Subject: AC servo motor, 1 kW, for our web shop

We sell machine-building parts online, mostly to small workshops that build or repair their own axes. We need our own three-phase AC servo motor without a brake. It is a middle-priced product, and we expect to sell 10,000 a year.

It has to give 1 kW at 2000 rpm (4.77 N m), 14.3 N m at peak, and turn at up to 3000 rpm. Our 220 V drive supplies 6.3 A continuously and 19.6 A at peak. The shaft carries 670 N sideways at the middle of the key, plus 200 N lengthways, for at least 15,000 hours at 2000 rpm. The drive needs the absolute angle within a turn to 20 bits, over RS-485 from a 5 V supply, without a battery.

It must replace motors with a 130 mm square flange: 110 h7 pilot, and M8 bolts on a 145 mm circle, put in from the motor's side. The shaft is 22 h6 and ends 55 mm in front of the flange, with its shoulder at 8 mm, an 8 x 7 x 45 key and an M6 end thread. A hub pushed against the shoulder must run free. Stock cables plug in from above, with MIL-DTL-5015 inserts 18-10 for power and 20-29 for the encoder. Behind the flange's face there is 165 mm of room, and above the shaft's axis 125 mm, not counting the cables' plugs. Please stay under 8 kg.

The motors work in still air among coolant spray, so IP65 with the shaft level or pointing down. Each one travels alone by parcel and should survive a 0.8 m drop in its carton. We repair returns, so bearings, encoder and sockets must be replaceable without disturbing the winding.

The maker is an electric-motor factory with bench assembly. It winds by machine only, and new tooling must pay for itself within two years.

**Design reasoning**

**What the shaft and the drive demand**

The side load acts 32.5 mm in front of the flange, 43 mm ahead of the front bearing's middle. The bearings are 79.5 mm apart, so the front one carries 670 × 122.5 / 79.5 = 1030 N and the rear one 360 N. Peak torque is 14.3 N m, or 430 N at the stator's bore. The room is 165 mm deep and 125 mm high.

**1. Ten poles and twelve tooth coils**

A four-pole motor with spread windings is the familiar choice. Its poles are 2.5 times as wide, so its yoke must be about 2.5 times as deep, and only 26.5 mm lies between the 67 mm bore and the 120 mm core diameter. Ten poles leave that room to copper. Each coil wraps one 10 mm tooth, so its ends stay short.

Four coils of 36 turns in series make 144 turns a phase. With about 0.9 T in the gap that gives roughly 0.87 N m/A cold. A tenth less when hot means 4.77 / 0.78 = 6.1 A. The drive's 6.3 A leaves 0.14 N m for friction and iron loss, which isn't shown to be enough. At 3000 rpm the back EMF is 0.87 / 1.73 × 314 = 158 V, which a 220 V drive can overcome.

**2. Wind each tooth in the open**

A closed stator ring needs no joints, but a winding needle must then work through 3 mm slot mouths. Twelve separate segments let a flyer lay 1.18 mm wire in ordered layers. Two PPS half-bobbins close round each tooth and replace a slot liner. Dovetails join the segments, and a ring-shaped circuit board makes the series links and the star point.

**3. The housing holds the ring of segments shut**

The free ring measures 120.11 mm and its seat 119.92 mm, a shrink of 0.19 mm. Aluminium outgrows steel by 120 × 11e-6 × 80 = 0.11 mm at 100 °C, so 0.08 mm remains; epoxy backs it up. At 170 °C the housing opens by 0.41 mm and drops over the core with 0.22 mm to spare.

A cast pot would save one joint, but a cast bore needs 3° of draft, and over 68 mm that is 3.6 mm of wall on each side to machine away. The housing is therefore a sawn 6063-T6 extrusion, clamped between a cast flange and a cast rear shield by four M5 x 80 screws. Its corners are cut back so that M8 bolts and their washers go in from behind.

**4. The rotor leaves through the front**

If the front bearing sat in the flange itself, every bearing change would unclamp the housing. It sits instead in a separate carrier, which is also the 110 mm pilot and is held by eight flush M4 screws. The rotor, 65.5 mm over its glass band, passes through the flange's 80 mm opening. The carrier's collar ends 7 mm in front of the face and the shaft's shoulder is at 8 mm, so a hub clears it by 1 mm.

**5. One bearing locates, the other slides**

Two fixed bearings would fight heat: over 80 mm and 60 K, aluminium outgrows the shaft by 0.05 mm. The front 6205 is fixed both ways by a circlip, a shaft collar, the carrier's shoulder and a screwed retainer. The rear 6204 slides in a steel sleeve against a 90 N wave washer.

With the 200 N pull and the preload, the front bearing's equivalent load is 0.56 × 1030 + 1.85 × 290 = 1110 N. Against 14 kN that gives (14 / 1.11)³ = 2000 million turns, or about 16,500 hours at 2000 rpm. At the circlip groove, a notch factor of 4 gives 4 × 670 × 35.5 / 1340 = 71 N/mm²; C45 endures about 250.

**6. Two rows of magnets against cogging**

Ten poles and twelve slots cog 60 times a turn, every 6°. The two magnet rows stand 3° apart, half a step, so their main cogging cancels. One lamination serves both: its tab is 1.5° off a pole, and the rear half of the stack is turned over. The band runs 0.75 mm from the stator.

**7. Twenty bits from a glass disc**

A resolver is tougher in a dropped parcel, but 20 true bits from it ask too much of its analogue signals. An optical disc with 256 lines, each divided into 13 bits, gives 21 bits. Tracks of 255 and 240 lines make the angle absolute without a battery. The disc is centred on the motor's own shaft within 0.003 mm. Its hub is of 430 stainless steel, which grows with heat almost as glass does. Lamp and sensor share one moulded carrier, so their places don't depend on the cover.

**8. Two sockets in two places**

One behind the other on the rear cover, both sockets would need 35 + 38 = 73 mm behind the shield, which ends at 102 mm: 175 mm in all, against 165. Side by side they would need a flat 73 mm wide, which on the 85 mm cover lies only 22 mm above the axis, below the edge of the 48 mm encoder board. The power socket therefore stands on a box over the housing, and only the encoder socket is on the cover.

The phase leads run in a moulded duct in the stator's back and rise through a rubber-lined window. The box leaves each a spare loop, so the socket can be lifted and its crimp contacts released. Earth goes to its own screw on a bare patch of the housing. Five encoder wires end in a keyed plug with slack for opening the cover.

**9. Keeping spray out**

Four O-rings of 1.8 mm cord, squeezed to about 1.4 mm, seal the round joints. Flat gaskets seal the box and both sockets. An FKM lip seal runs on the shaft, whose track must be hardened to 45 HRC; that isn't in the model yet. The box's screw holes are blind, with 1.4 mm of metal left beneath.

**Making it at 10,000 a year**

- Flange, carrier, shield, cover and box: die-cast A380, with seats turned or milled. The carrier's pilot and bearing seat are cut in one chucking, so they run true to each other.
- Laminations: stamped from strip with bonding varnish; they leave the die as packs.
- Insulators, separators, duct (PPS) and encoder carrier (PBT): injection moulded.
- Shaft: C45, turned, hardened under the seal and ground. Sleeve, balance rings and encoder hub: turned.
- Retainer: stamped. Box gasket: die cut. Lead bush: moulded silicone.
- Bought: bearings, seal, magnets, wire, sockets, sensor, code disc, O-rings and screws.

**Assembly**

1. Insulate and wind the segments, join them, solder the board, fit the duct, test and varnish.
2. Drive the guide pin into the housing, heat it and fit the stator; lead the wires out.
3. Press rings and core on the shaft; bond, band and balance; magnetise.
4. Add the carrier with its bearing, then the circlip and the rear bearing.
5. Fit flange and shield, guide the rotor in from the front, then press in the lip seal.
6. Fit bush, earth, box and power socket.
7. Fit encoder carrier and hub, centre the disc, add the board, trim its signals and store the angle offset.
8. Close the cover, fit the key and test.

For a bearing change, cover, encoder board (once the lamp's two leads are unsoldered) and hub come off first; then the eight front screws release the rotor.

**Check against the brief**

- Power, torque, speed and current: to be tested. The calculated 6.1 A leaves little reserve, and heating in still air is unproven. Peak torque comes to 14.7 N m, 3% over. Losses and heat must be worked out; a longer core has 18 mm of room.
- Shaft loads for 15,000 h: met for fatigue, 16,500 h basic life at the front bearing; grease life when hot is still to be worked out.
- 20 bits, RS-485, 5 V, no battery: resolution met at 21 bits. Disc centring limits accuracy to about one arc minute. The converter's pin numbers must be checked before boards are ordered, and surge protection of the data lines is to be tested.
- Flange, shaft, hub clearance and cable inserts: met, with a 145 mm bolt circle, 109.98 mm pilot (h7), 21.99 mm shaft (h6), 1 mm at the hub and inserts 18-10 and 20-29.
- Room: met, 147 mm deep and 112.6 mm high.
- Mass: met, under 7 kg against 8: sheets 2.5, housing and castings 1.6, shaft and coils 1.3, the rest about 0.9.
- IP65 level or shaft down: to be tested. With the shaft up, expect only IP50.
- 0.8 m drop: to be tested. The power socket stands highest, so the carton, not drawn yet, must be padded to keep loads off it.
- Repair: met, the winding stays untouched. A bearing change does mean checking the disc's centring and storing the offset again, and a front bearing costs a new lip seal.
- Machine winding: met.
- Price and tooling payback: not costed; tool quotes must be set against 20,000 motors.

The main mechanical doubt is the shrink fit. It opens both end sockets. They are bored undersize to allow for that, which the first housings must confirm. Each 0.01 mm in segment width takes half of the 0.08 mm left when hot, so tolerances must be set first.

design.py (build123d, millimetres) builds the pieces and their assembly, and ends with product, the parts list, where each made piece names the folder of its shop programs. Its other words: bodies: what moves as one, the first standing still; joins: how the copies of a body hold; joints: a tree, each at 0 in the pose drawn; flexible: thin and springy; cables: drawn only; order: each copy with the way it comes from, and how far; show: about six seconds of the product at work; stands: false if it is held, hung or bolted down; mounted: what a wall, door or bench holds; part_of: the larger machine; in_place: wound, tied or threaded where it sits; carries: the load of its use; yearly: how many are made in a year; spec: the ratings, loads, sizes and flows of such a product; drives: what moves each axis; tools: tool points with their payload. Part 1 of 2:

FILE: design.py
"""AC servo motor, 1 kW, 130 mm flange: ten poles, twelve tooth coils, optical 20-bit encoder, no brake.

Round pieces are built about Z, which points to the motor's rear, with Y up. A size named ..._AT is a depth behind the mounting face.
"""
import math

from build123d import *


# ---------------------------------------------------------------- shop standards
PITCH = {3: 0.5, 4: 0.7, 5: 0.8, 6: 1.0}
CLEARANCE = {3: 3.4, 4: 4.5, 5: 5.5}
DRAFT, CORE_DRAFT, MOULD_DRAFT = 1.5, 3, 0.6  # outside and inside of die castings; thin mouldings
LEAD_IN = 0.5
SLIP, SPIGOT_SLIP = 0.04, 0.08  # come off the diameter of a pilot, and of the large spigots in the housing
CORD, GLAND_DEPTH, GLAND_W = 1.8, 1.4, 2.4  # ISO 3601 O-rings and their grooves
GASKET_T, GASKET_SET = 1, 0.8  # flat gaskets, free and squeezed
SPRING_WASHER, FLAT_WASHER = {3: (5.5, 0.7), 4: (7, 1)}, {3: (7, 0.5)}  # captive on their screws: diameter, thickness
PAN_HEAD = {3: (5.5, 2), 4: (7, 2.6)}  # JIS B 1188

FRAME, FRAME_R, FLANGE_T, FRAME_DRAFT = 130, 13, 14, 1
BOLT_CIRCLE, BOLT_HOLE = 145, 9.2
PILOT_D, PILOT_H, PILOT_LEAD_IN = 110, 3.5, 0.3
DISC_D, DISC_H = 82, 6
COLLAR_D, COLLAR_H = 43, 7  # 1 behind the shaft's shoulder, so that a hub turns clear of it
RING_CIRCLE, RING_SCREWS, RING_SINK_D = 94, 8, 9.2
RECESS_D, RECESS_H = 111, 2
HATCH_D, WEB_AT = 80, 8  # the rotor goes in through this bore
RING_BOSS_D, RING_THREAD = 8, 8.2
FLANGE_WALL, FLANGE_FLOOR_AT, POCKET_H, POCKET_R, BOLT_BOSS_D, TIE_BOSS_D = 3, 5.5, 10, 1.2, 15, 9.6  # cored out from behind

# ---------------------------------------------------------------- housing
BODY_END, LENGTH = 90, 147
RELIEF, RELIEF_R, EAR_R = 43, 8, 2.5  # corner reliefs behind the bolt holes, with room for ISO 7089 washers
SHIELD_AT = 82
HOUSING_L = SHIELD_AT - FLANGE_T
HOUSING_BORE, SPIGOT_D, SPIGOT_ID, SPIGOT_H, SOCKET_H = 118, 124, 117.6, 5.5, 6
FRONT_SOCKET_D, REAR_SOCKET_D = 123.89, 123.84  # as bored; the stator, shrunk in first, opens both to a slip fit on the spigots
GLAND_FROM = 1.5  # root of a spigot to its groove
TIE_X, TIE_Y, TIE_L, TIE_SEAT_AT, TIE_SINK_D, TIE_THREAD = 58, 36, 80, 86, 9.5, 9.3
WINDOW_W, WINDOW_L, WINDOW_R, WINDOW_AT = 11, 14, 3.5, 55  # for the phase leads
BUSH_WALL, BUSH_L, BUSH_RIM, BUSH_GRIP, BUSH_HOOK = 1.1, 4.5, 1.5, 0.3, 0.5  # lines that window and grips the leads
PLATE_L, PLATE_W, PLATE_T, PLATE_R = 50, 30, 0.25, 2  # rating plate

# ---------------------------------------------------------------- stator
SLOTS, LAMINATIONS, LAMINATION_T, CORE_AT = 12, 100, 0.5, 26  # twelve segments, each wound in the open
CORE_L, SECTOR = LAMINATIONS * LAMINATION_T, 180 / SLOTS  # SECTOR: from a tooth to its joints
STATOR_D, STATOR_BORE, SEAT_D = 120, 67, 119.92  # SEAT_D: in the housing, which goes on at 170 C
JOINT_FIT = 0.03  # a segment is so much wider than its twelfth: the free ring measures 120.11, a shrink fit of 0.19, of which 0.08 is left at 100 C
TOOTH_W, TIP_U, YOKE_U, SLOT_MOUTH, SLOT_R = 10, 35.2, 50.8, 3, 0.5  # U: along a tooth, from the axis; V: across it
DOVETAIL_AT_R, DOVETAIL, DOVETAIL_PLAY = 56.2, (2.4, 3, 1.8), 0.04  # neck, head, depth
CHANNEL_W, CHANNEL_U, CHANNEL_R = 9, 55.5, 0.5  # the winder holds a segment by this groove; the top one takes the lead duct
STATOR_PIN, STATOR_PIN_AT = (3, 8, 0.6), 60.5  # steers the core into the hot housing: diameter, length, wall
NOTCH_W, NOTCH_V, NOTCH_U = 3.4, 9.5, 56.6
INSULATION, END_PLAY, SECTOR_PLAY = 0.9, 0.1, 0.1  # an insulator's wall; its play at each end of the core, and to the joint
SADDLE_H = 3
INNER_WALL_U, INNER_WALL_H = (34.2, 36.2), 10
OUTER_WALL_U, OUTER_WALL_H = (49.7, 51.7), 7
START_GROOVE = 1.3  # takes the wire down to the first layer
TERMINAL, TERMINAL_U, TERMINAL_V, TERMINAL_SUNK, TERMINAL_FIT, TERMINAL_BOSS = (1.2, 12), 51.7, 4, 5, 0.01, 2  # diameter and length; boss: from the pin's middle
WIRE_D, WIRE_PITCH = 1.18, 1.28  # bare, and over its grade 2 enamel
LAYERS = [3] * 4 + [4] * 6  # turns in each row along the tooth: 36, in layers of 10, 10, 10 and 6
SEPARATOR_T, SEPARATOR_SPAN, SEPARATOR_HEAD = 0.8, (37.6, 51.4), 2  # between two coils: thickness, radii, and the head that the board shuts in
BOARD_T, TERMINAL_HOLE = 1.6, 1.6
STAR_D, STAR_BORE, STAR_AT = 109, 69, CORE_AT + CORE_L + INNER_WALL_H  # connection board
LEAD_D, LEAD_R, LEAD_SPREAD, LEAD_HOLE = 2, 40.5, 9, 1.9  # phase leads: their pads' radius and the angle between them
LEAD_BEND, LEAD_PITCH = 6, 2.2
DUCT_W, DUCT_WALL, DUCT_H, DUCT_OVER, DUCT_STOP, DUCT_CHAMFER = 8.8, 0.85, 4, 3, 1.3, 0.4  # it lines the channel, and stands out behind the core
LEAD_U, LEAD_RISE_AT = CHANNEL_U + DUCT_WALL + LEAD_D / 2, 54  # where the leads run in the duct, and where its ramp turns them up

# ---------------------------------------------------------------- rotor
POLES, SKEW = 10, 3
ROTOR_D, ROTOR_BORE, ROTOR_FIT = 58, 30, 0.04
RIB_W, RIB_H = 1.2, 0.6
TAB_W, TAB_H, GROOVE_W, GROOVE_H = 3.9, 1.3, 4, 1.5
MAGNET_T, MAGNET_EDGE, MAGNET_ARC, MAGNET_L = 3.5, 1.3, 33, CORE_L / 2
BAND_T = 0.25
BALANCE_D, BALANCE_T, BALANCE_FIT = 62, 3, 0.07  # 0.04 of the fit is left at 100 C

# ---------------------------------------------------------------- shaft: standard end 22 h6 with an 8 x 7 key to DIN 6885
SHAFT_D, SHAFT_OUT, SHOULDER_OUT = 21.99, 55, 8
KEY_W, KEY_H, KEY_L, KEY_SEAT, KEY_FIT = 8, 7, 45, 4, 0.03  # the seat is P9
END_THREAD, END_SINK_D = 18, 8
TRACK_D = 24.98  # under the lip seal
SEAL_BORE, SEAL_D, SEAL_W, SEAL_AT = 25, 35, 7, -6.5
CLIP_GROOVE_D, CLIP_GROOVE_W, CLIP_T = 23.9, 1.3, 1.2  # DIN 471
FRONT_BEARING, FRONT_BEARING_AT = (25, 52, 15), 3  # 6205: bore, outside, width
REAR_BEARING, REAR_BEARING_AT = (20, 47, 14), 83  # 6204
BEARING_RING, BEARING_FIT = 4.3, 0.01  # wall of an inner ring; k5 seats
FRONT_BEARING_END, REAR_BEARING_END = FRONT_BEARING_AT + FRONT_BEARING[2], REAR_BEARING_AT + REAR_BEARING[2]
SHAFT_COLLAR_D, SEAT_AT, SEAT_END = 33, CORE_AT - BALANCE_T, CORE_AT + CORE_L + BALANCE_T + 1
SHOULDER_D, NECK_D, STUB_D, STUB_L, STUB_THREAD = 26, 16, 5.99, 5, 6
UNDERCUT_W, UNDERCUT_H = 1.5, 0.25  # run-outs for the grinding wheel

# ---------------------------------------------------------------- bearing seats
BOSS_D, CARRIER_WALL, CARRIER_FLOOR_AT = 59, 3.5, -3
CLEAR_D, SEAL_BOSS_D, SEAL_BOSS_END, SEAL_STOP_D = 47, 40, 1.3, 33.4  # the bearing's shoulder, the wall round the seal and the lip that it stops on
CLIP_WAY_W, CLIP_WAY_H = 20, 1  # a gap in that lip lets the opened circlip's lugs through, which need 34.2 (DIN 471)
RETAINER_D, RETAINER_BORE, RETAINER_T, RETAINER_CIRCLE, RETAINER_SCREWS = 67, 45, 1.5, 60, 4
RETAINER_THREAD, SMALL_BOSS_D, RETAINER_PINCH = 7.3, 7, 0.15
BOSS_END = FRONT_BEARING_END - RETAINER_PINCH  # the outer ring stands proud, so that the retainer always presses it
SLEEVE_D, SLEEVE_FIT, SLEEVE_PLAY = 52, 0.09, 0.05  # pressing it in closes the bore by 0.03, and the bearing still slides
SLEEVE_GRIP, SLEEVE_PILOT_D = 11, 51.9  # behind the grip it is only a pilot, so that the shield's stiff floor doesn't squeeze it
SLEEVE_LIP_D, SLEEVE_LIP_T = 38, 1  # a steel seat for the wave washer
WAVE_D, WAVE_BORE, WAVE_T, WAVE_H = 46.6, 39.2, 0.6, 2.2  # 3.9 high when free
SLEEVE_L = REAR_BEARING[2] + WAVE_H + SLEEVE_LIP_T

# ---------------------------------------------------------------- rear shield and encoder cover
COVER_AT, DOME_D, DOME_TOP_D, DOME_WALL = 102, 125, 117, 3.5
COVER_PILOT_H, NECK_HOLE = 2.5, 17
COVER_CIRCLE, COVER_BOSS_D, COVER_BOSS_H, COVER_THREAD = 100, 9, 7.5, 8.1
COVER_FLANGE_D, COVER_FLANGE_T, COVER_D, COVER_WALL, COVER_R = 110, 5, 85, 3, 1.5
COVER_L = LENGTH - COVER_AT
PAD_Y, PAD_STOCK, RIB_DOWN = 31.5, 1.5, 6.5  # the flat that carries the encoder receptacle

# ---------------------------------------------------------------- encoder
HUB_AT = COVER_AT + COVER_PILOT_H
ENCODER_D, ENCODER_SUNK, ENCODER_H, ENCODER_WALL = 48, 2, 12.5, 1.6
ENCODER_AT = HUB_AT - ENCODER_SUNK
ENCODER_FLOOR, ENCODER_BORE = 3.6, 14.6
ENCODER_PLAY, CRUSH_RIBS, CRUSH_RIB_D, CRUSH_FIT = 0.4, 6, 1.2, 0.08  # the ribs centre the carrier in its recess, without play
FOOT_CIRCLE, FOOT_ANGLES, FOOT_W, FOOT_T, FOOT_THREAD = 64, (0, 170), 8, 2.5, 6.3  # not opposite, so that it fits one way only
POST_CIRCLE, POST_D, POST_HOLE, POST_DEPTH, BOARD_HOLE = 42, 4.8, 1.8, 6.5, 2.4
PEG_ANGLES, PEG_D, PEG_L, PEG_HOLE, PEG_POST_D = (60, 205), 1.56, 2.4, 1.6, 3.4  # two pegs place the board, one way only
HUB_D, HUB_L, HUB_BORE, HUB_BORE_L, HUB_NOSE_D = 13.5, 7.5, 6, 5.5, 11.2  # the disc has 0.2 all round the nose to be centred in
HUB_SEAT_D, HUB_SEAT_T, HUB_LEAD_IN = 16, 1, 0.3
HUB_PIN, HUB_PIN_Y, HUB_PIN_OUT, HUB_PIN_HOLE = (1.5, 8, 0.3), 5, 3, 1.7  # clocks the hub on the shaft
SHAFT_PIN_DEPTH, HUB_PIN_DEPTH = HUB_PIN[1] - HUB_PIN_OUT + 0.5, HUB_PIN_OUT + 0.5
CODE_D, CODE_BORE, CODE_T, CODE_TRACK_R = 26, 11.6, 1, 10.9  # the disc that the sensor is made for
LAMP_D, LAMP_L, LAMP_FLANGE, LAMP_TAB, LAMP_LEAD_X = 4.7, 4.5, (5.5, 0.4), (1, 3.8), 1.27  # JEDEC TO-46; flange: diameter, thickness; tab: width, reach
LAMP_PLAY, LAMP_TAB_TURN, LAMP_SUNK, LAMP_BOSS_D, LAMP_BOSS_H, LAMP_LEAD_R, LAMP_WAY_D = 0.4, 45, 0.5, 6.8, 3.6, 19.5, 4.4  # play: round flange and tab
LAMP_AT = ENCODER_AT + ENCODER_FLOOR + LAMP_SUNK - LAMP_FLANGE[1]
SENSOR_W, SENSOR_T = 5, 1
ENCODER_BOARD_AT, BOARD_BORE = ENCODER_AT + ENCODER_H, 8
SOCKET_Y, SOCKET_WAYS, SOCKET_PITCH = -13, 5, 2
SOCKET_SIZE, PLUG_SIZE, SOCKET_FLOOR = (13.95, 5, 6.6), (10.8, 3.4, 6.8), 1.8  # JST PH, surface mount: nothing passes the board over the disc

# ---------------------------------------------------------------- connector box and receptacles
BOX_AT, BOX_W, BOX_L, BOX_H, BOX_R, BOX_WALL = 48.5, 35, 35, 26.8, 4.5, 2.5
PANEL_W, PANEL_L, PANEL_R = 22.5, 48, 2
BASE_W, BASE_L, BASE_T, BASE_R = 38.5, 50.5, 3, 4.5
BOX_SCREW_X, BOX_SCREW_Y = 15, 21
BOX_THREAD, BOX_FOOT_REACH = 4.5, 3  # blind, with 1.4 of the housing's wall left; feet under the screws set the gasket's squeeze
BOX_ROOM_D, BOX_TOP_T = 30, 3
# MIL-DTL-5015 box receptacles: flange, hole spacing, thread, rear barrel, panel hole, height of the shell
POWER_SHELL = (35, 27, 28.6, 25.4, 25.8, 16)  # size 18; a short shell, no higher than the standard's 5/8 in of thread
SIGNAL_SHELL = (38, 29.4, 31.8, 28.6, 29, 19)  # size 20
SHELL_FLANGE_T, SHELL_DEPTH, SHELL_WALL, SHELL_BARREL, CUP_L, SHELL_PITCH, SHELL_THREAD = 3.2, 15, 2.2, 6, 4, 1.41, 6.2
SIGNAL_AT = 127.5
POWER_PIN_R, EARTH_REACH, LUG_T, LUG_H = 5.5, 6.5, 0.8, 7
POWER_TURN = 90  # the shell's key points to the left, so that contact D stands over the earth lug
LUG_TURN = math.degrees(math.asin(LEAD_PITCH / EARTH_REACH))  # brings the lug's barrel under its lead
EARTH_AT = BOX_AT - POWER_PIN_R - EARTH_REACH * math.cos(math.radians(LUG_TURN))
BOX_Y = FRAME / 2 + GASKET_SET
POWER_Y, SIGNAL_Y = BOX_Y + BOX_H + GASKET_SET, PAD_Y + GASKET_SET

UP, DOWN = (Align.CENTER, Align.CENTER, Align.MIN), (Align.CENTER, Align.CENTER, Align.MAX)


# ================================================================ shared geometry
def polar(radius, angle):
    return (radius * math.cos(math.radians(angle)), radius * math.sin(math.radians(angle)))


def turned_by(point, angle):
    c, s = polar(1, angle)
    return (point[0] * c - point[1] * s, point[0] * s + point[1] * c)


def around(circle, count, start=0):
    return [polar(circle / 2, start + 360 * k / count) for k in range(count)]


def contacts(circle, letters):  # evenly spaced
    """A ring of a pin insert's contacts, lettered clockwise from the key as seen on the mating face."""
    return {letter: polar(circle / 2, 90 - 360 * k / len(letters)) for k, letter in enumerate(letters)}


def corners(x, y):
    return [(x, y), (-x, y), (-x, -y), (x, -y)]


def lean(height, angle):
    return height * math.tan(math.radians(angle))


TIES = [turned_by((TIE_X, TIE_Y), 90 * k) for k in range(4)]
FREE_EARS = [turned_by((TIE_X, -TIE_Y), 90 * k) for k in range(4)]
TOOTH_ANGLES = [90 + 360 * k / SLOTS for k in range(SLOTS)]
TERMINALS = [turned_by((TERMINAL_U, side * TERMINAL_V), angle) for angle in TOOTH_ANGLES for side in (-1, 1)]
LEAD_PADS = [polar(LEAD_R, 90 + k * LEAD_SPREAD) for k in (-1, 0, 1)]
POSTS, PEGS = around(POST_CIRCLE, 3, 30), [polar(POST_CIRCLE / 2, a) for a in PEG_ANGLES]
FEET = [polar(FOOT_CIRCLE / 2, a) for a in FOOT_ANGLES]
POWER_PINS = contacts(2 * POWER_PIN_R, "ABCD")
SIGNAL_PINS = contacts(18.4, "ABCDEFGHJKL") | contacts(9.2, "MNPRS") | {"T": (0, 0)}
SOCKET_PINS = [(SOCKET_PITCH * (k - SOCKET_WAYS // 2), SOCKET_Y) for k in range(SOCKET_WAYS)]


def outline(points, plane=Plane.XY):
    """A closed outline; a third number rounds that corner."""
    with BuildSketch(plane) as sketch:
        with BuildLine():
            Polyline(*[p[:2] for p in points], close=True)
        make_face()
        for x, y, radius in (p for p in points if len(p) == 3):
            fillet(sketch.vertices().sort_by_distance((x, y, 0))[0], radius)
    return sketch.sketch


def half_section(points):
    """Points (radius, z), to be revolved about Z."""
    return outline(points, Plane.XZ)


def tapped(size, depth):
    """A blind tapped hole at the current locations, drilled one and a half pitches deeper."""
    Cylinder(size / 2, depth, align=DOWN, mode=Mode.SUBTRACT)
    Cylinder((size - PITCH[size]) / 2, depth + 1.5 * PITCH[size], align=DOWN, mode=Mode.SUBTRACT)


def facing_front(z):
    return Plane(origin=(0, 0, z), x_dir=(1, 0, 0), z_dir=(0, 0, -1))


def body_corners():
    """The body's section: a square with its corners relieved."""
    quarter = [(FRAME / 2, RELIEF, EAR_R), (RELIEF, RELIEF, RELIEF_R), (RELIEF, FRAME / 2, EAR_R)]
    return [(*(round(v, 6) for v in turned_by(p, 90 * k)), p[2]) for k in range(4) for p in quarter]


def spigot(root, way):
    """Outside of a spigot that enters the housing, from its root to its end, with the O-ring's groove."""
    r = (SPIGOT_D - SPIGOT_SLIP) / 2
    floor = SPIGOT_D / 2 - GLAND_DEPTH
    steps = [(r, 0), (r, GLAND_FROM), (floor, GLAND_FROM), (floor, GLAND_FROM + GLAND_W), (r, GLAND_FROM + GLAND_W),
             (r, SPIGOT_H - LEAD_IN), (r - LEAD_IN, SPIGOT_H)]
    return [(radius, root + way * z) for radius, z in steps]


# ================================================================ frame
def flange_pockets():
    """The flange's corners are hollow behind, but for the bosses of bolts and tie screws."""
    with BuildSketch(Plane.XY.offset(FLANGE_T)) as pockets:
        RectangleRounded(FRAME - 2 * FLANGE_WALL, FRAME - 2 * FLANGE_WALL, FRAME_R - FLANGE_WALL)
        Circle(SPIGOT_D / 2 + 2, mode=Mode.SUBTRACT)
        with PolarLocations((BOLT_CIRCLE - BOLT_BOSS_D) / 2, 4, 45):
            Rectangle(BOLT_BOSS_D, BOLT_BOSS_D / 2, mode=Mode.SUBTRACT)
        with Locations(*around(BOLT_CIRCLE, 4, 45)):
            Circle(BOLT_BOSS_D / 2, mode=Mode.SUBTRACT)
        with Locations(*TIES):
            Circle(TIE_BOSS_D / 2, mode=Mode.SUBTRACT)
        offset(amount=-POCKET_R)
        offset(amount=POCKET_R)  # rounds the pockets' tips
    return pockets.sketch


def make_front_flange():
    hatch, gland, pocket = HATCH_D / 2, HATCH_D / 2 + GLAND_W, SPIGOT_ID / 2
    end = FLANGE_T + SPIGOT_H
    with BuildPart() as flange:
        with BuildSketch(Plane.XY.offset(FLANGE_T)):
            RectangleRounded(FRAME, FRAME, FRAME_R)
        extrude(amount=-FLANGE_T, taper=FRAME_DRAFT)
        revolve(half_section([(0, FLANGE_T), *spigot(FLANGE_T, 1), (0, end)]), Axis.Z)
        revolve(half_section([  # recess for the ring, O-ring step, hatch, and the hollow behind the web
            (0, 0), (RECESS_D / 2 + LEAD_IN, 0), (RECESS_D / 2, LEAD_IN), (RECESS_D / 2, RECESS_H), (gland, RECESS_H),
            (gland, RECESS_H + GLAND_DEPTH), (hatch + 0.3, RECESS_H + GLAND_DEPTH), (hatch, RECESS_H + GLAND_DEPTH + 0.3), (hatch, WEB_AT),
            (hatch + FLANGE_WALL, WEB_AT), (hatch + FLANGE_WALL + 1, FLANGE_FLOOR_AT),
            (pocket - lean(end - FLANGE_FLOOR_AT, CORE_DRAFT), FLANGE_FLOOR_AT, 1.5), (pocket, end), (0, end)]), Axis.Z, mode=Mode.SUBTRACT)
        with BuildSketch(Plane.XY.offset(FLANGE_T)):
            with Locations(*around(RING_CIRCLE, RING_SCREWS)):
                Circle(RING_BOSS_D / 2)
        extrude(amount=FLANGE_FLOOR_AT - FLANGE_T, taper=-CORE_DRAFT)
        extrude(flange_pockets(), amount=POCKET_H, dir=(0, 0, -1), taper=CORE_DRAFT, mode=Mode.SUBTRACT)
        with Locations(*around(BOLT_CIRCLE, 4, 45)):
            Cylinder(BOLT_HOLE / 2, FLANGE_T, align=UP, mode=Mode.SUBTRACT)
        with Locations(facing_front(RECESS_H)):
            with Locations(*around(RING_CIRCLE, RING_SCREWS)):
                tapped(4, RING_THREAD)
        with Locations(*[(x, y, FLANGE_T) for x, y in TIES]):
            tapped(5, TIE_THREAD)
    return flange.part


def clip_way():
    with BuildPart() as way:
        with Locations((0, 0, SEAL_BOSS_END)):
            Box(CLIP_WAY_W, SEAL_BOSS_D / 2 + LEAD_IN, CLIP_WAY_H, align=(Align.CENTER, Align.MAX, Align.MAX))
    return way.part


def make_bearing_carrier():
    """Ring, centre disc and seal collar in one piece, with the front bearing's seat behind them."""
    pilot, hatch, seat, seal = (PILOT_D - SLIP / 2) / 2, (HATCH_D - SLIP) / 2, FRONT_BEARING[1] / 2, SEAL_D / 2
    end, floor, wall = BOSS_END, CARRIER_FLOOR_AT, HATCH_D / 2 - CARRIER_WALL
    way = clip_way()
    with BuildPart() as carrier:
        revolve(half_section([
            (seal, 2 * LEAD_IN - COLLAR_H), (seal + LEAD_IN, -COLLAR_H), (COLLAR_D / 2 - LEAD_IN, -COLLAR_H), (COLLAR_D / 2, LEAD_IN - COLLAR_H),
            (COLLAR_D / 2, -DISC_H), (DISC_D / 2 - LEAD_IN, -DISC_H), (DISC_D / 2, LEAD_IN - DISC_H), (DISC_D / 2, -PILOT_H),
            (pilot - PILOT_LEAD_IN, -PILOT_H), (pilot, PILOT_LEAD_IN - PILOT_H), (pilot, RECESS_H),
            (hatch, RECESS_H), (hatch, WEB_AT - LEAD_IN), (hatch - LEAD_IN, WEB_AT), (wall, WEB_AT),
            (wall - lean(WEB_AT - floor, CORE_DRAFT), floor, 1), (BOSS_D / 2 + lean(end - floor, DRAFT), floor, 1), (BOSS_D / 2, end),
            (seat + LEAD_IN, end), (seat, end - LEAD_IN), (seat, FRONT_BEARING_AT),
            (CLEAR_D / 2, FRONT_BEARING_AT), (CLEAR_D / 2 - lean(FRONT_BEARING_AT - floor, CORE_DRAFT), floor, 1),
            (SEAL_BOSS_D / 2 + lean(SEAL_BOSS_END - floor, CORE_DRAFT), floor, 1), (SEAL_BOSS_D / 2, SEAL_BOSS_END),
            (SEAL_STOP_D / 2, SEAL_BOSS_END), (SEAL_STOP_D / 2, SEAL_AT + SEAL_W), (seal, SEAL_AT + SEAL_W)]), Axis.Z)
        add(way, mode=Mode.SUBTRACT)
        with BuildSketch(Plane.XY.offset(end)):
            with Locations(*around(RETAINER_CIRCLE, RETAINER_SCREWS, 45)):
                Circle(SMALL_BOSS_D / 2 - LEAD_IN / 2)
        extrude(amount=floor - end, taper=-DRAFT)
        with Locations(*[(x, y, end) for x, y in around(RETAINER_CIRCLE, RETAINER_SCREWS, 45)]):
            tapped(3, RETAINER_THREAD)
        with Locations(*[(x, y, -PILOT_H) for x, y in around(RING_CIRCLE, RING_SCREWS)]):
            Cylinder(CLEARANCE[4] / 2, PILOT_H + RECESS_H, align=UP, mode=Mode.SUBTRACT)
            Cone(RING_SINK_D / 2, 0, RING_SINK_D / 2, align=UP, mode=Mode.SUBTRACT)
    return carrier.part


def make_bearing_retainer():
    with BuildPart() as retainer:
        with BuildSketch():
            Circle(RETAINER_D / 2)
            Circle(RETAINER_BORE / 2, mode=Mode.SUBTRACT)
            with Locations(*around(RETAINER_CIRCLE, RETAINER_SCREWS, 45)):
                Circle(CLEARANCE[3] / 2, mode=Mode.SUBTRACT)
        extrude(amount=RETAINER_T)
    return retainer.part


def make_housing():
    front, rear, mouth = FRONT_SOCKET_D / 2, REAR_SOCKET_D / 2, SPIGOT_D / 2 + LEAD_IN
    seat, shoulder = SEAT_D / 2, CORE_AT - FLANGE_T
    top = Plane(origin=(0, FRAME / 2, -FLANGE_T), x_dir=(-1, 0, 0), z_dir=(0, 1, 0))
    with BuildPart() as housing:
        extrude(outline(body_corners()), amount=HOUSING_L, dir=(0, 0, 1))
        with Locations(*TIES, *FREE_EARS):
            Cylinder(CLEARANCE[5] / 2, HOUSING_L, align=UP, mode=Mode.SUBTRACT)
        revolve(half_section([
            (0, 0), (mouth, 0), (front, 2 * LEAD_IN), (front, SOCKET_H), (HOUSING_BORE / 2, SOCKET_H), (HOUSING_BORE / 2, shoulder),
            (seat, shoulder), (seat, HOUSING_L - SOCKET_H - LEAD_IN), (seat + LEAD_IN, HOUSING_L - SOCKET_H), (rear, HOUSING_L - SOCKET_H),
            (rear, HOUSING_L - 2 * LEAD_IN), (mouth, HOUSING_L), (0, HOUSING_L)]), Axis.Z, mode=Mode.SUBTRACT)
        with BuildSketch(top):
            with Locations((0, WINDOW_AT)):
                RectangleRounded(WINDOW_W, WINDOW_L, WINDOW_R)
            with Locations((0, EARTH_AT)):
                Circle(4 / 2)  # M4 for the earth screw
            with Locations((NOTCH_V, STATOR_PIN_AT)):
                Circle(STATOR_PIN[0] / 2)
        extrude(amount=-FLANGE_T, mode=Mode.SUBTRACT)
        with Locations(top):
            with Locations(*[(x, BOX_AT + y) for x, y in corners(BOX_SCREW_X, BOX_SCREW_Y)]):
                tapped(3, BOX_THREAD)
    return housing.part


def make_rear_shield():
    plate, top, pilot = BODY_END - SHIELD_AT, COVER_AT - SHIELD_AT, (HATCH_D - SLIP) / 2
    floor, back, mouth = top - DOME_WALL, top + COVER_PILOT_H, REAR_BEARING_AT - SHIELD_AT
    inner, sleeve = SPIGOT_ID / 2, SLEEVE_D / 2
    with BuildPart() as hollow:
        revolve(half_section([
            (0, -SPIGOT_H), (inner, -SPIGOT_H), (inner - lean(plate + SPIGOT_H, DRAFT), plate), (DOME_TOP_D / 2 - DOME_WALL / 2 - 1, floor, 1.5),
            (BOSS_D / 2 + lean(floor - mouth, CORE_DRAFT), floor, 1.5), (BOSS_D / 2, mouth), (sleeve + LEAD_IN, mouth), (sleeve, mouth + LEAD_IN),
            (sleeve, mouth + SLEEVE_L), (NECK_HOLE / 2, mouth + SLEEVE_L), (NECK_HOLE / 2, back - ENCODER_SUNK),
            (ENCODER_D / 2, back - ENCODER_SUNK), (ENCODER_D / 2, back - LEAD_IN), (ENCODER_D / 2 + LEAD_IN, back), (0, back)]), Axis.Z)
        with BuildSketch(Plane.XY.offset(floor - COVER_BOSS_H)):  # bosses for the cover's screws, tied to the wall
            with PolarLocations(COVER_CIRCLE / 2 + COVER_BOSS_D / 2, 4, 45):
                SlotCenterToCenter(COVER_BOSS_D, COVER_BOSS_D)
        extrude(amount=COVER_BOSS_H + 1, taper=-CORE_DRAFT, mode=Mode.SUBTRACT)
        with BuildSketch(Plane.XY.offset(floor - DOME_WALL)):  # bosses for the encoder's screws
            with Locations(*FEET):
                Circle(SMALL_BOSS_D / 2)
        extrude(amount=DOME_WALL + 1, taper=-CORE_DRAFT, mode=Mode.SUBTRACT)
    with BuildPart() as shield:
        extrude(outline(body_corners()), amount=plate, dir=(0, 0, 1), taper=FRAME_DRAFT)
        revolve(half_section([(0, 0), *spigot(0, -1), (0, -SPIGOT_H)]), Axis.Z)
        revolve(half_section([(0, plate), (DOME_D / 2, plate), (DOME_TOP_D / 2, top), (pilot, top), (pilot, back - LEAD_IN),
                              (pilot - LEAD_IN, back), (0, back)]), Axis.Z)
        add(hollow.part, mode=Mode.SUBTRACT)
        with Locations(*TIES):
            Cylinder(CLEARANCE[5] / 2, plate, align=UP, mode=Mode.SUBTRACT)
        with Locations(*[(x, y, TIE_SEAT_AT - SHIELD_AT) for x, y in TIES]):
            Cylinder(TIE_SINK_D / 2, plate, align=UP, mode=Mode.SUBTRACT)
        with Locations(*[(x, y, top) for x, y in around(COVER_CIRCLE, 4, 45)]):
            tapped(4, COVER_THREAD)
        with Locations(*[(x, y, back) for x, y in FEET]):
            tapped(3, FOOT_THREAD)
    return shield.part


def make_bearing_sleeve():
    bore, outside = (REAR_BEARING[1] + SLEEVE_PLAY) / 2, (SLEEVE_D + SLEEVE_FIT) / 2
    lip, floor, pilot = SLEEVE_LIP_D / 2, SLEEVE_L - SLEEVE_LIP_T, SLEEVE_PILOT_D / 2
    with BuildPart() as sleeve:
        revolve(half_section([(bore + LEAD_IN, 0), (outside, 0), (outside, SLEEVE_GRIP), (pilot, SLEEVE_GRIP + LEAD_IN), (pilot, SLEEVE_L - LEAD_IN),
                              (pilot - LEAD_IN, SLEEVE_L), (lip, SLEEVE_L), (lip, floor), (bore, floor), (bore, LEAD_IN)]), Axis.Z)
    return sleeve.part


def cover_section(wall, z):
    """The encoder cover as cast, at height z and so far inside its skin: a circle with a flat on top."""
    back = wall + lean(z - COVER_FLANGE_T, DRAFT)
    with BuildSketch(Plane.XY.offset(z)) as section:
        Circle(COVER_D / 2 - back)
        with Locations((0, PAD_Y + PAD_STOCK - back - wall / 3)):
            Rectangle(COVER_D, COVER_D, align=(Align.CENTER, Align.MIN), mode=Mode.SUBTRACT)
        fillet(section.vertices().group_by(Axis.Y)[-1], 6 - back)
    return section.sketch


def make_cover_cup():
    """The cover's cast cup, before its flat is milled."""
    start, floor, pitch = COVER_PILOT_H + LEAD_IN, COVER_L - COVER_WALL, SIGNAL_SHELL[1]
    with BuildPart() as hollow:
        extrude(cover_section(COVER_WALL, start), amount=floor - start, dir=(0, 0, 1), taper=DRAFT)
        fillet(hollow.edges().group_by(Axis.Z)[-1], 1)
        with BuildSketch(Plane.XY.offset(start)):  # ribs that take the receptacle's screws
            with Locations((-pitch / 2, PAD_Y), (pitch / 2, PAD_Y)):
                SlotCenterToCenter(2 * RIB_DOWN - 1, SMALL_BOSS_D - 1.5, rotation=90)
        extrude(amount=COVER_L, taper=-1, mode=Mode.SUBTRACT)
    with BuildPart() as cup:
        extrude(cover_section(0, COVER_FLANGE_T), amount=COVER_L - COVER_FLANGE_T, dir=(0, 0, 1), taper=DRAFT)
        fillet(cup.edges().group_by(Axis.Z)[-1], COVER_R)
        Cone(COVER_FLANGE_D / 2, COVER_FLANGE_D / 2 - lean(COVER_FLANGE_T, CORE_DRAFT), COVER_FLANGE_T, align=UP)
        add(hollow.part, mode=Mode.SUBTRACT)
    return cup.part


def make_encoder_cover():
    bore, gland, depth = HATCH_D / 2, HATCH_D / 2 + GLAND_W, COVER_PILOT_H + LEAD_IN
    pad = Plane(origin=(0, PAD_Y, SIGNAL_AT - COVER_AT), x_dir=(-1, 0, 0), z_dir=(0, 1, 0))
    cup = make_cover_cup()
    with BuildPart() as cover:
        add(cup)
        revolve(half_section([(0, 0), (gland, 0), (gland, GLAND_DEPTH), (bore, GLAND_DEPTH), (bore, depth), (0, depth)]), Axis.Z, mode=Mode.SUBTRACT)
        with Locations((0, PAD_Y, COVER_FLANGE_T + 1)):
            Box(COVER_D, COVER_D, COVER_L, align=(Align.CENTER, Align.MIN, Align.MIN), mode=Mode.SUBTRACT)
        with Locations(*around(COVER_CIRCLE, 4, 45)):
            Cylinder(CLEARANCE[4] / 2, COVER_FLANGE_T, align=UP, mode=Mode.SUBTRACT)
        with Locations(pad):
            Cylinder(SIGNAL_SHELL[4] / 2, 2 * RIB_DOWN, align=DOWN, mode=Mode.SUBTRACT)
            with Locations(*corners(SIGNAL_SHELL[1] / 2, SIGNAL_SHELL[1] / 2)):
                tapped(3, SHELL_THREAD)
    return cover.part


def box_opening():
    with BuildSketch() as opening:
        Circle(BOX_ROOM_D / 2)
        Rectangle(PANEL_W - 2 * BOX_WALL, PANEL_L - 2 * BOX_WALL)
        fillet(opening.vertices(), 2)
    return opening.sketch


def box_cross(play=0):
    """The room between the box's four feet, less so much play."""
    with BuildSketch() as cross:
        Rectangle(2 * (BOX_SCREW_X - BOX_FOOT_REACH - play), 2 * BASE_L)
        Rectangle(2 * BASE_W, 2 * (BOX_SCREW_Y - BOX_FOOT_REACH - play))
    return cross.sketch


def make_connector_box():
    with BuildPart() as box:
        with BuildSketch():
            RectangleRounded(BASE_W, BASE_L, BASE_R)
        extrude(amount=BASE_T, taper=CORE_DRAFT)
        with BuildSketch():  # feet
            RectangleRounded(BASE_W, BASE_L, BASE_R)
            add(box_cross(), mode=Mode.SUBTRACT)
        extrude(amount=GASKET_SET, dir=(0, 0, -1))
        with BuildSketch(Plane.XY.offset(BASE_T)):  # tower
            RectangleRounded(BOX_W, BOX_L, BOX_R)
        extrude(amount=BOX_H - BASE_T, taper=FRAME_DRAFT)
        with BuildSketch(Plane.XY.offset(BASE_T)):  # raised panels, in front and behind
            RectangleRounded(PANEL_W, PANEL_L, PANEL_R)
        extrude(amount=BOX_H - BASE_T, taper=FRAME_DRAFT)
        extrude(box_opening(), amount=BOX_H - BOX_TOP_T, dir=(0, 0, 1), taper=DRAFT, mode=Mode.SUBTRACT)
        Cylinder(POWER_SHELL[4] / 2, BOX_H, align=UP, mode=Mode.SUBTRACT)
        with Locations(*corners(BOX_SCREW_X, BOX_SCREW_Y)):
            Cylinder(CLEARANCE[3] / 2, 2 * BASE_T, mode=Mode.SUBTRACT)
        with Locations(*[(x, y, BOX_H) for x, y in corners(POWER_SHELL[1] / 2, POWER_SHELL[1] / 2)]):
            tapped(3, SHELL_THREAD)
    return box.part


def make_box_gasket():
    with BuildPart() as gasket:
        with BuildSketch():
            RectangleRounded(BASE_W, BASE_L, BASE_R)
            add(box_cross(0.2), mode=Mode.INTERSECT)
            add(box_opening(), mode=Mode.SUBTRACT)
        extrude(amount=GASKET_T)
    return gasket.part


def make_lead_bush():
    w, l, r = WINDOW_W + BUSH_GRIP, WINDOW_L + BUSH_GRIP, WINDOW_R + BUSH_GRIP / 2
    under, inside, edge = (STATOR_D - FRAME) / 2 - 0.2, l / 2 - BUSH_WALL, WINDOW_L / 2
    hook = [(inside, -1), (edge, -1), (edge, under), (edge + BUSH_HOOK, under), (edge + BUSH_HOOK, under - 0.4), (edge - 0.3, under - 1.1), (inside, under - 1.1)]
    with BuildPart() as bush:
        with BuildSketch():
            RectangleRounded(WINDOW_W + 2 * BUSH_RIM, WINDOW_L + 2 * BUSH_RIM, WINDOW_R + BUSH_RIM)
        extrude(amount=BUSH_WALL)
        with BuildSketch():
            RectangleRounded(w, l, r)
        extrude(amount=-BUSH_L)
        chamfer(bush.edges().group_by(Axis.Z)[0], LEAD_IN)
        for side in (-1, 1):  # hooks under the housing's wall
            extrude(outline([(side * y, z) for y, z in hook], Plane.YZ), amount=WINDOW_W / 2 - WINDOW_R - 0.2, both=True)
        with BuildSketch():
            RectangleRounded(w - 2 * BUSH_WALL, l - 2 * BUSH_WALL, r - BUSH_WALL)
        extrude(amount=-BUSH_L, mode=Mode.SUBTRACT)
        with BuildSketch():  # the three leads pass side by side through a slit that hugs them
            with Locations((0, LEAD_RISE_AT - WINDOW_AT)):
                SlotCenterToCenter(2 * LEAD_PITCH, LEAD_D)
        extrude(amount=BUSH_WALL, mode=Mode.SUBTRACT)
    return bush.part


def make_rating_plate():
    with BuildPart() as plate:
        with BuildSketch():
            RectangleRounded(PLATE_L, PLATE_W, PLATE_R)
        extrude(amount=PLATE_T)
    return plate.part


# ================================================================ stator
def beside_joint(u, gap):
    """V of the point at u that lies so far inside a segment's joint."""
    return (u * math.sin(math.radians(SECTOR)) - gap) / math.cos(math.radians(SECTOR))


def dovetail(angle, play=0):
    neck, head, depth = DOVETAIL
    flank = [(neck / 2 + play, -1), (neck / 2 + play, 0), (head / 2 + play, depth + play, 0.3 + play)]
    return outline([(*turned_by((DOVETAIL_AT_R + side * x, y), angle), *r) for side in (1, -1) for x, y, *r in flank[::side]])


def make_stator_lamination():
    """One sheet of a segment, its tooth along X, with a dovetail at one joint and its socket at the other."""
    bore, rim = STATOR_BORE / 2 - 2, STATOR_D / 2 + 2
    flank = [(bore, beside_joint(bore, SLOT_MOUTH / 2)), (TIP_U, beside_joint(TIP_U, SLOT_MOUTH / 2)), (TIP_U, TOOTH_W / 2, SLOT_R),
             (YOKE_U, TOOTH_W / 2, SLOT_R), *[(u, beside_joint(u, -JOINT_FIT / 2)) for u in (YOKE_U, rim)]]
    sector = outline([(u, side * v, *r) for side in (-1, 1) for u, v, *r in flank[::-side]])
    tongue, socket = dovetail(SECTOR), dovetail(-SECTOR, DOVETAIL_PLAY)
    with BuildPart() as lamination:
        with BuildSketch():
            add(sector)
            Circle(STATOR_D / 2, mode=Mode.INTERSECT)
            Circle(STATOR_BORE / 2, mode=Mode.SUBTRACT)
            add(tongue)
            add(socket, mode=Mode.SUBTRACT)
            with Locations((CHANNEL_U, 0)):
                RectangleRounded(CHANNEL_W, CHANNEL_W, CHANNEL_R, align=(Align.MIN, Align.CENTER), mode=Mode.SUBTRACT)
            with Locations((NOTCH_U, NOTCH_V)):
                RectangleRounded(CHANNEL_W, NOTCH_W, CHANNEL_R, align=(Align.MIN, Align.CENTER), mode=Mode.SUBTRACT)
        extrude(amount=LAMINATION_T)
    return lamination.part


def tooth_room():
    """What an insulator leaves free for the iron: tip, tooth and yoke, with draft at the yoke and at both ends."""
    low, high, top = INNER_WALL_U[0] - 1, TERMINAL_U + TERMINAL_BOSS + 1, beside_joint(OUTER_WALL_U[1], 0)
    gap, end = SLOT_MOUTH / 2 - END_PLAY, CORE_L / 2 + END_PLAY
    section = [(low, -1), (high, -1), (high, top), (YOKE_U, top), (YOKE_U - lean(top - TOOTH_W / 2, MOULD_DRAFT), TOOTH_W / 2, SLOT_R),
               (TIP_U, TOOTH_W / 2, SLOT_R), (TIP_U, beside_joint(TIP_U, gap)), (low, beside_joint(low, gap))]
    length = [(-end - lean(top + 1, MOULD_DRAFT), -1), (end + lean(top + 1, MOULD_DRAFT), -1), (end, top), (-end, top)]
    with BuildPart() as room:
        extrude(outline(section, Plane.XZ), amount=CORE_L, both=True)
        extrude(outline(length, Plane.YZ), amount=STATOR_D, dir=(1, 0, 0), mode=Mode.INTERSECT)
    return room.part


def terminal_seats():
    """The planes that the terminal pins stand in, at both ends of an insulator."""
    return [Plane(origin=(TERMINAL_U, side * (CORE_L / 2 + OUTER_WALL_H), TERMINAL_V), z_dir=(0, side, 0)) for side in (-1, 1)]


def start_grooves():
    with BuildPart() as grooves:
        with Locations(*[(OUTER_WALL_U[0], side * (CORE_L / 2 + SADDLE_H + OUTER_WALL_H / 2), 0) for side in (-1, 1)]):
            Box(2 * START_GROOVE, OUTER_WALL_H, START_GROOVE)
    return grooves.part


def make_tooth_insulator():
    """Half a bobbin, with X along the tooth, Y along the core and Z across. Two close round a tooth from its sides and cover flanks, tip and yoke
    without a joint in the slot; they meet on the saddles. From wire to iron the way over the plastic is nowhere under 2.8."""
    end, flank, reach = CORE_L / 2 + SADDLE_H, TOOTH_W / 2 + INSULATION, beside_joint(STATOR_D / 2, SECTOR_PLAY)
    room, grooves = tooth_room(), start_grooves()
    with BuildPart() as shell:
        spool = [(-end, 0), (end, 0), (end, flank, SADDLE_H), (-end, flank, SADDLE_H)]
        extrude(outline(spool, Plane.YZ.offset(TIP_U)), amount=YOKE_U - TIP_U, dir=(1, 0, 0))
        for (u0, u1), high, deep in ((INNER_WALL_U, INNER_WALL_H, reach), (OUTER_WALL_U, OUTER_WALL_H, reach),
                                     ((OUTER_WALL_U[0], TERMINAL_U + TERMINAL_BOSS), OUTER_WALL_H, TERMINAL_V + TERMINAL_BOSS)):
            with BuildSketch():
                with Locations(((u0 + u1) / 2, 0)):
                    Rectangle(u1 - u0, CORE_L + 2 * high)
            extrude(amount=deep, taper=MOULD_DRAFT)
        split(bisect_by=Plane(origin=(0, 0, beside_joint(0, SECTOR_PLAY)), z_dir=(-polar(1, SECTOR)[1], 0, polar(1, SECTOR)[0])), keep=Keep.BOTTOM)
        add([room, grooves], mode=Mode.SUBTRACT)
        with Locations(*terminal_seats()):
            Cylinder((TERMINAL[0] - TERMINAL_FIT) / 2, TERMINAL_SUNK, align=DOWN, mode=Mode.SUBTRACT)
    return shell.part


def make_terminal_pin():
    with BuildPart() as pin:
        Cylinder(TERMINAL[0] / 2, TERMINAL[1], align=UP)
        chamfer(pin.edges().filter_by(GeomType.CIRCLE), 0.4)
    return pin.part


def make_coil():
    """36 turns round a tooth that lies along X, from z = 0 to the core's length; both ends go twice round their terminal pins."""
    first = OUTER_WALL_U[0] - len(LAYERS) * WIRE_PITCH  # the winding starts against the outer wall
    across, high, ledge = TOOTH_W + 2 * INSULATION, CORE_L + 2 * SADDLE_H, CORE_L + OUTER_WALL_H
    with BuildPart() as coil:
        for row, turns in enumerate(LAYERS):
            build = WIRE_PITCH * (1 + (turns - 1) * math.cos(math.radians(30)))  # layers nest in each other's grooves
            with BuildPart() as ring:
                with BuildSketch(Plane.YZ.offset(first + row * WIRE_PITCH)):
                    with Locations((0, CORE_L / 2)):
                        RectangleRounded(across + 2 * build, high + 2 * build, SADDLE_H + build)
                extrude(amount=WIRE_PITCH)
                chamfer(ring.edges().group_by(Axis.X)[0] + ring.edges().group_by(Axis.X)[-1], WIRE_PITCH / 3)
        with BuildSketch(Plane.YZ.offset(TIP_U)):
            with Locations((0, CORE_L / 2)):
                RectangleRounded(across, high, SADDLE_H)
        extrude(amount=YOKE_U - TIP_U, mode=Mode.SUBTRACT)
        with BuildSketch(Plane.YZ.offset(TERMINAL_U)):
            with Locations(*[(side * (TERMINAL_V - WIRE_D), ledge + WIRE_PITCH / 2) for side in (-1, 1)]):
                Circle(WIRE_D / 2 - 0.04)
        extrude(amount=OUTER_WALL_U[0] - WIRE_PITCH - TERMINAL_U)
        with Locations(*[(TERMINAL_U, side * TERMINAL_V, ledge) for side in (-1, 1)]):
            Cylinder(TERMINAL[0] / 2 + WIRE_D, 2 * WIRE_PITCH, align=UP)
            Cylinder(TERMINAL[0] / 2 + 0.01, 2 * WIRE_PITCH, align=UP, mode=Mode.SUBTRACT)
    return coil.part


def make_phase_separator():
    """Slides between two coils: X is the radius, Y runs along the core. Its head hangs on the insulators' outer walls."""
    (inner, outer), end, top = SEPARATOR_SPAN, CORE_L / 2 + OUTER_WALL_H, CORE_L / 2 + INNER_WALL_H - 2 * END_PLAY
    with BuildPart() as separator:
        extrude(outline([(inner + 1, -end - 1), (outer - 1, -end - 1), (outer, -end), (outer, end), (outer + SEPARATOR_HEAD, end),
                         (outer + SEPARATOR_HEAD, top), (inner, top), (inner, -end)]), amount=SEPARATOR_T, dir=(0, 0, 1))
    return separator.part


def make_lead_duct():
    """A trough for the three phase leads, Y along it from the core's rear end, Z up. Leads that are pushed in from behind
    climb its ramp and come out of the housing's window."""
    rise, ramp = LEAD_RISE_AT - CORE_AT - CORE_L, LEAD_BEND + LEAD_D / 2
    front, low = rise - LEAD_D, DUCT_WALL + LEAD_D
    with BuildPart() as duct:
        with BuildSketch():
            with Locations((0, front)):
                Rectangle(DUCT_W, DUCT_OVER - front, align=(Align.CENTER, Align.MIN))
        extrude(amount=DUCT_H, taper=MOULD_DRAFT)
        chamfer(duct.edges().group_by(Axis.Z)[0].filter_by(Axis.Y), DUCT_CHAMFER)
        with BuildPart(mode=Mode.SUBTRACT):
            with BuildSketch(Plane.YZ):
                with Locations((rise + LEAD_BEND, DUCT_WALL + ramp)):
                    Circle(ramp)
                    Rectangle(CORE_L, 2 * ramp, align=(Align.MIN, Align.CENTER))
            extrude(amount=DUCT_W, both=True)
            with BuildSketch():
                Rectangle(DUCT_W - 2 * (DUCT_WALL + lean(2 * DUCT_H, MOULD_DRAFT)), 2 * CORE_L)
            extrude(amount=2 * DUCT_H, taper=-MOULD_DRAFT, mode=Mode.INTERSECT)
        with Locations((0, 0, low)):  # low where it passes under the shield's spigot
            Box(2 * DUCT_W, 2 * DUCT_OVER, DUCT_H, align=(Align.CENTER, Align.MIN, Align.MIN), mode=Mode.SUBTRACT)
        Box(DUCT_W - 2 * DUCT_CHAMFER - 1, DUCT_STOP, DUCT_STOP, align=(Align.CENTER, Align.MIN, Align.MAX))  # stops on the core's end
    return duct.part


def make_connection_board():
    with BuildPart() as board:
        with BuildSketch():
            Circle(STAR_D / 2)
            Circle(STAR_BORE / 2, mode=Mode.SUBTRACT)
            with Locations(*TERMINALS):
                Circle(TERMINAL_HOLE / 2, mode=Mode.SUBTRACT)
            with Locations(*LEAD_PADS):
                Circle(LEAD_HOLE / 2, mode=Mode.SUBTRACT)
        extrude(amount=BOARD_T)
    return board.part


# ================================================================ rotor
FRONT_SEAT_D, CORE_SEAT_D, REAR_SEAT_D = FRONT_BEARING[0] + BEARING_FIT, ROTOR_BORE + ROTOR_FIT, REAR_BEARING[0] + BEARING_FIT
SHAFT_END = HUB_AT + STUB_L

UNDERCUTS = [(SHAFT_D, -SHOULDER_OUT - UNDERCUT_W), (FRONT_SEAT_D, FRONT_BEARING_END - UNDERCUT_W), (REAR_SEAT_D, REAR_BEARING_AT)]


def make_shaft():
    c, out, track, front, collar = LEAD_IN, SHAFT_D / 2, TRACK_D / 2, FRONT_SEAT_D / 2, SHAFT_COLLAR_D / 2
    core, rear, groove = CORE_SEAT_D / 2, REAR_SEAT_D / 2, FRONT_BEARING_AT - CLIP_GROOVE_W
    with BuildPart() as shaft:
        revolve(half_section([
            (0, -SHAFT_OUT), (out - c, -SHAFT_OUT), (out, c - SHAFT_OUT), (out, -SHOULDER_OUT), (track - c, -SHOULDER_OUT), (track, 2 * c - SHOULDER_OUT),
            (track, groove), (CLIP_GROOVE_D / 2, groove), (CLIP_GROOVE_D / 2, FRONT_BEARING_AT), (front, FRONT_BEARING_AT),
            (front, FRONT_BEARING_END), (collar, FRONT_BEARING_END), (collar, SEAT_AT), (core, SEAT_AT), (core, SEAT_END - 2 * c), (core - c, SEAT_END),
            (SHOULDER_D / 2, SEAT_END), (SHOULDER_D / 2, REAR_BEARING_AT), (rear, REAR_BEARING_AT), (rear, REAR_BEARING_END - c), (rear - c, REAR_BEARING_END),
            (NECK_D / 2, REAR_BEARING_END), (NECK_D / 2, HUB_AT), (STUB_D / 2, HUB_AT), (STUB_D / 2, SHAFT_END - c), (STUB_D / 2 - c, SHAFT_END),
            (0, SHAFT_END)]), Axis.Z)
        for diameter, start in UNDERCUTS:
            with BuildSketch(Plane.XY.offset(start)):
                Circle(diameter / 2 + c)
                Circle(diameter / 2 - UNDERCUT_H, mode=Mode.SUBTRACT)
            extrude(amount=UNDERCUT_W, mode=Mode.SUBTRACT)
        with BuildSketch(Plane.XZ.offset(KEY_SEAT - out)):  # key seat, open at the shaft's end
            with Locations((0, -SHAFT_OUT)):
                SlotCenterToCenter(2 * KEY_L - KEY_W, KEY_W - KEY_FIT, rotation=90)
        extrude(amount=-KEY_H, mode=Mode.SUBTRACT)
        with BuildSketch(Plane.XZ.offset(GROOVE_H - ROTOR_BORE / 2)):  # groove for the laminations' tabs
            with Locations((0, SEAT_END)):
                SlotCenterToCenter(2 * (SEAT_END - CORE_AT), GROOVE_W, rotation=90)
        extrude(amount=-GROOVE_W, mode=Mode.SUBTRACT)
        with Locations(facing_front(-SHAFT_OUT)):
            tapped(6, END_THREAD)
            Cone(0, END_SINK_D / 2, END_SINK_D / 2, align=DOWN, mode=Mode.SUBTRACT)
        with Locations((0, 0, SHAFT_END)):
            tapped(3, STUB_THREAD)
        with Locations((0, HUB_PIN_Y, HUB_AT)):
            Cylinder(HUB_PIN[0] / 2, SHAFT_PIN_DEPTH, align=DOWN, mode=Mode.SUBTRACT)
    return shaft.part


def make_key():
    with BuildPart() as key:
        with BuildSketch():
            SlotOverall(2 * KEY_L, KEY_W, rotation=90)
            Rectangle(KEY_W, KEY_L, align=(Align.CENTER, Align.MIN), mode=Mode.INTERSECT)
        extrude(amount=KEY_H)
        chamfer(key.edges().group_by(Axis.Z)[-1], 0.3)
    return key.part


def make_rotor_lamination():
    """The tab stands half the skew off a pole: the rear half of the stack is turned over."""
    with BuildPart() as lamination:
        with BuildSketch():
            Circle(ROTOR_D / 2)
            with PolarLocations(ROTOR_D / 2, POLES, 90 + SKEW / 2 + 180 / POLES):
                Rectangle(2 * RIB_H, RIB_W)
            Circle(ROTOR_BORE / 2, mode=Mode.SUBTRACT)
            with Locations((0, ROTOR_BORE / 2)):
                Rectangle(TAB_W, 2 * TAB_H)
        extrude(amount=LAMINATION_T)
    return lamination.part


def make_magnet():
    r, half = ROTOR_D / 2, MAGNET_ARC / 2
    with BuildPart() as magnet:
        with BuildSketch():
            with BuildLine():
                ThreePointArc(polar(r, -half), (r, 0), polar(r, half))
                Line(polar(r, half), polar(r + MAGNET_EDGE, half))
                ThreePointArc(polar(r + MAGNET_EDGE, half), (r + MAGNET_T, 0), polar(r + MAGNET_EDGE, -half))
                Line(polar(r + MAGNET_EDGE, -half), polar(r, -half))
            make_face()
        extrude(amount=MAGNET_L, dir=(0, 0, 1))
    return magnet.part


def ring_section(bore, outside):
    with BuildSketch() as section:
        Circle(outside / 2)
        Circle(bore / 2, mode=Mode.SUBTRACT)
    return section.sketch


def make_magnet_band():
    with BuildPart() as band:
        extrude(ring_section(ROTOR_D + 2 * MAGNET_T, ROTOR_D + 2 * MAGNET_T + 2 * BAND_T), amount=CORE_L)
    return band.part


def make_balance_ring():
    bore = (CORE_SEAT_D - BALANCE_FIT) / 2
    with BuildPart() as ring:
        revolve(half_section([(bore + LEAD_IN, 0), (BALANCE_D / 2, 0), (BALANCE_D / 2, BALANCE_T), (bore, BALANCE_T), (bore, LEAD_IN)]), Axis.Z)
    return ring.part


# ================================================================ encoder
def make_encoder_hub():
    c, top = HUB_LEAD_IN, HUB_L + CODE_T
    with BuildPart() as hub:
        revolve(half_section([
            (HUB_BORE / 2 + c, 0), (HUB_D / 2, 0), (HUB_D / 2, HUB_L - HUB_SEAT_T), (HUB_SEAT_D / 2, HUB_L - HUB_SEAT_T), (HUB_SEAT_D / 2, HUB_L),
            (HUB_NOSE_D / 2, HUB_L), (HUB_NOSE_D / 2, top),
            (CLEARANCE[3] / 2, top), (CLEARANCE[3] / 2, HUB_BORE_L), (HUB_BORE / 2, HUB_BORE_L), (HUB_BORE / 2, c)]), Axis.Z)
        with Locations((0, HUB_PIN_Y)):
            Cylinder(HUB_PIN_HOLE / 2, HUB_PIN_DEPTH, align=UP, mode=Mode.SUBTRACT)
    return hub.part


def make_code_disc():
    with BuildPart() as disc:
        extrude(ring_section(CODE_BORE, CODE_D), amount=CODE_T)
    return disc.part


def lamp_base(play=0):
    """A TO-46's flange and index tab."""
    with BuildSketch() as base:
        Circle((LAMP_FLANGE[0] + play) / 2)
        Rectangle(LAMP_TAB[1] + play, LAMP_TAB[0] + play, rotation=LAMP_TAB_TURN, align=(Align.MIN, Align.CENTER))
    return base.sketch


def make_encoder_carrier():
    r, floor_top = (ENCODER_D - ENCODER_PLAY) / 2, ENCODER_FLOOR + ENCODER_WALL
    inner, seat = r - ENCODER_WALL, Pos(0, CODE_TRACK_R, ENCODER_FLOOR) * lamp_base(LAMP_PLAY)
    with BuildPart() as carrier:
        revolve(half_section([
            (inner, 0), (r, 0), (r, ENCODER_SUNK), (r - lean(ENCODER_H, 1), ENCODER_H), (inner, ENCODER_H), (inner - lean(ENCODER_H - floor_top, 1), floor_top),
            (ENCODER_BORE / 2, floor_top), (ENCODER_BORE / 2, ENCODER_FLOOR), (inner - lean(ENCODER_FLOOR, 1), ENCODER_FLOOR)]), Axis.Z)
        with PolarLocations((ENCODER_D + CRUSH_FIT - CRUSH_RIB_D) / 2, CRUSH_RIBS, 30):
            Cylinder(CRUSH_RIB_D / 2, ENCODER_SUNK, align=UP)
        with BuildSketch(Plane.XY.offset(ENCODER_SUNK)):  # feet
            for angle in FOOT_ANGLES:
                with Locations(polar(FOOT_CIRCLE / 4, angle)):
                    SlotCenterToCenter(FOOT_CIRCLE / 2, FOOT_W, rotation=angle)
            Circle(r - ENCODER_WALL / 2, mode=Mode.SUBTRACT)
            with Locations(*FEET):
                Circle(CLEARANCE[3] / 2, mode=Mode.SUBTRACT)
        extrude(amount=FOOT_T)
        with BuildSketch(Plane.XY.offset(ENCODER_H)):  # posts for the board's screws and pegs
            with Locations(*POSTS):
                Circle(POST_D / 2)
            with Locations(*PEGS):
                Circle(PEG_POST_D / 2)
        extrude(amount=floor_top - ENCODER_H, taper=-1)
        with Locations(*[(x, y, ENCODER_H) for x, y in PEGS]):
            Cylinder(PEG_D / 2, PEG_L, align=UP)
        chamfer(carrier.edges().group_by(Axis.Z)[-1], 0.4)
        with Locations(*[(x, y, ENCODER_H) for x, y in POSTS]):
            Cylinder(POST_HOLE / 2, POST_DEPTH, align=DOWN, mode=Mode.SUBTRACT)
        with Locations((0, CODE_TRACK_R, ENCODER_FLOOR)):  # the lamp goes in from below, lens first, up to its flange
            Cone(LAMP_BOSS_D / 2, LAMP_BOSS_D / 2 - lean(LAMP_BOSS_H, 1), LAMP_BOSS_H, align=UP)
            Cylinder((LAMP_D + 0.1) / 2, LAMP_BOSS_H, align=UP, mode=Mode.SUBTRACT)
        extrude(seat, amount=LAMP_SUNK, dir=(0, 0, 1), mode=Mode.SUBTRACT)
        with Locations((0, LAMP_LEAD_R, ENCODER_FLOOR)):  # way for the lamp's leads
            Cylinder(LAMP_WAY_D / 2, ENCODER_WALL, align=UP, mode=Mode.SUBTRACT)
    return carrier.part


def make_encoder_board():
    with BuildPart() as board:
        with BuildSketch():
            Circle(ENCODER_D / 2)
            Circle(BOARD_BORE / 2, mode=Mode.SUBTRACT)
            with Locations(*POSTS):
                Circle(BOARD_HOLE / 2, mode=Mode.SUBTRACT)
            with Locations(*PEGS):
                Circle(PEG_HOLE / 2, mode=Mode.SUBTRACT)
        extrude(amount=BOARD_T)
    return board.part


def make_encoder_lamp():
    base = lamp_base()
    with BuildPart() as lamp:
        Cylinder(LAMP_D / 2, LAMP_L, align=UP)
        chamfer(lamp.edges().group_by(Axis.Z)[-1], 0.8)
        extrude(base, amount=LAMP_FLANGE[1], dir=(0, 0, 1))
    return lamp.part


def make_optical_sensor():
    with BuildPart() as sensor:
        Box(SENSOR_W, SENSOR_W, SENSOR_T, align=DOWN)
    return sensor.part
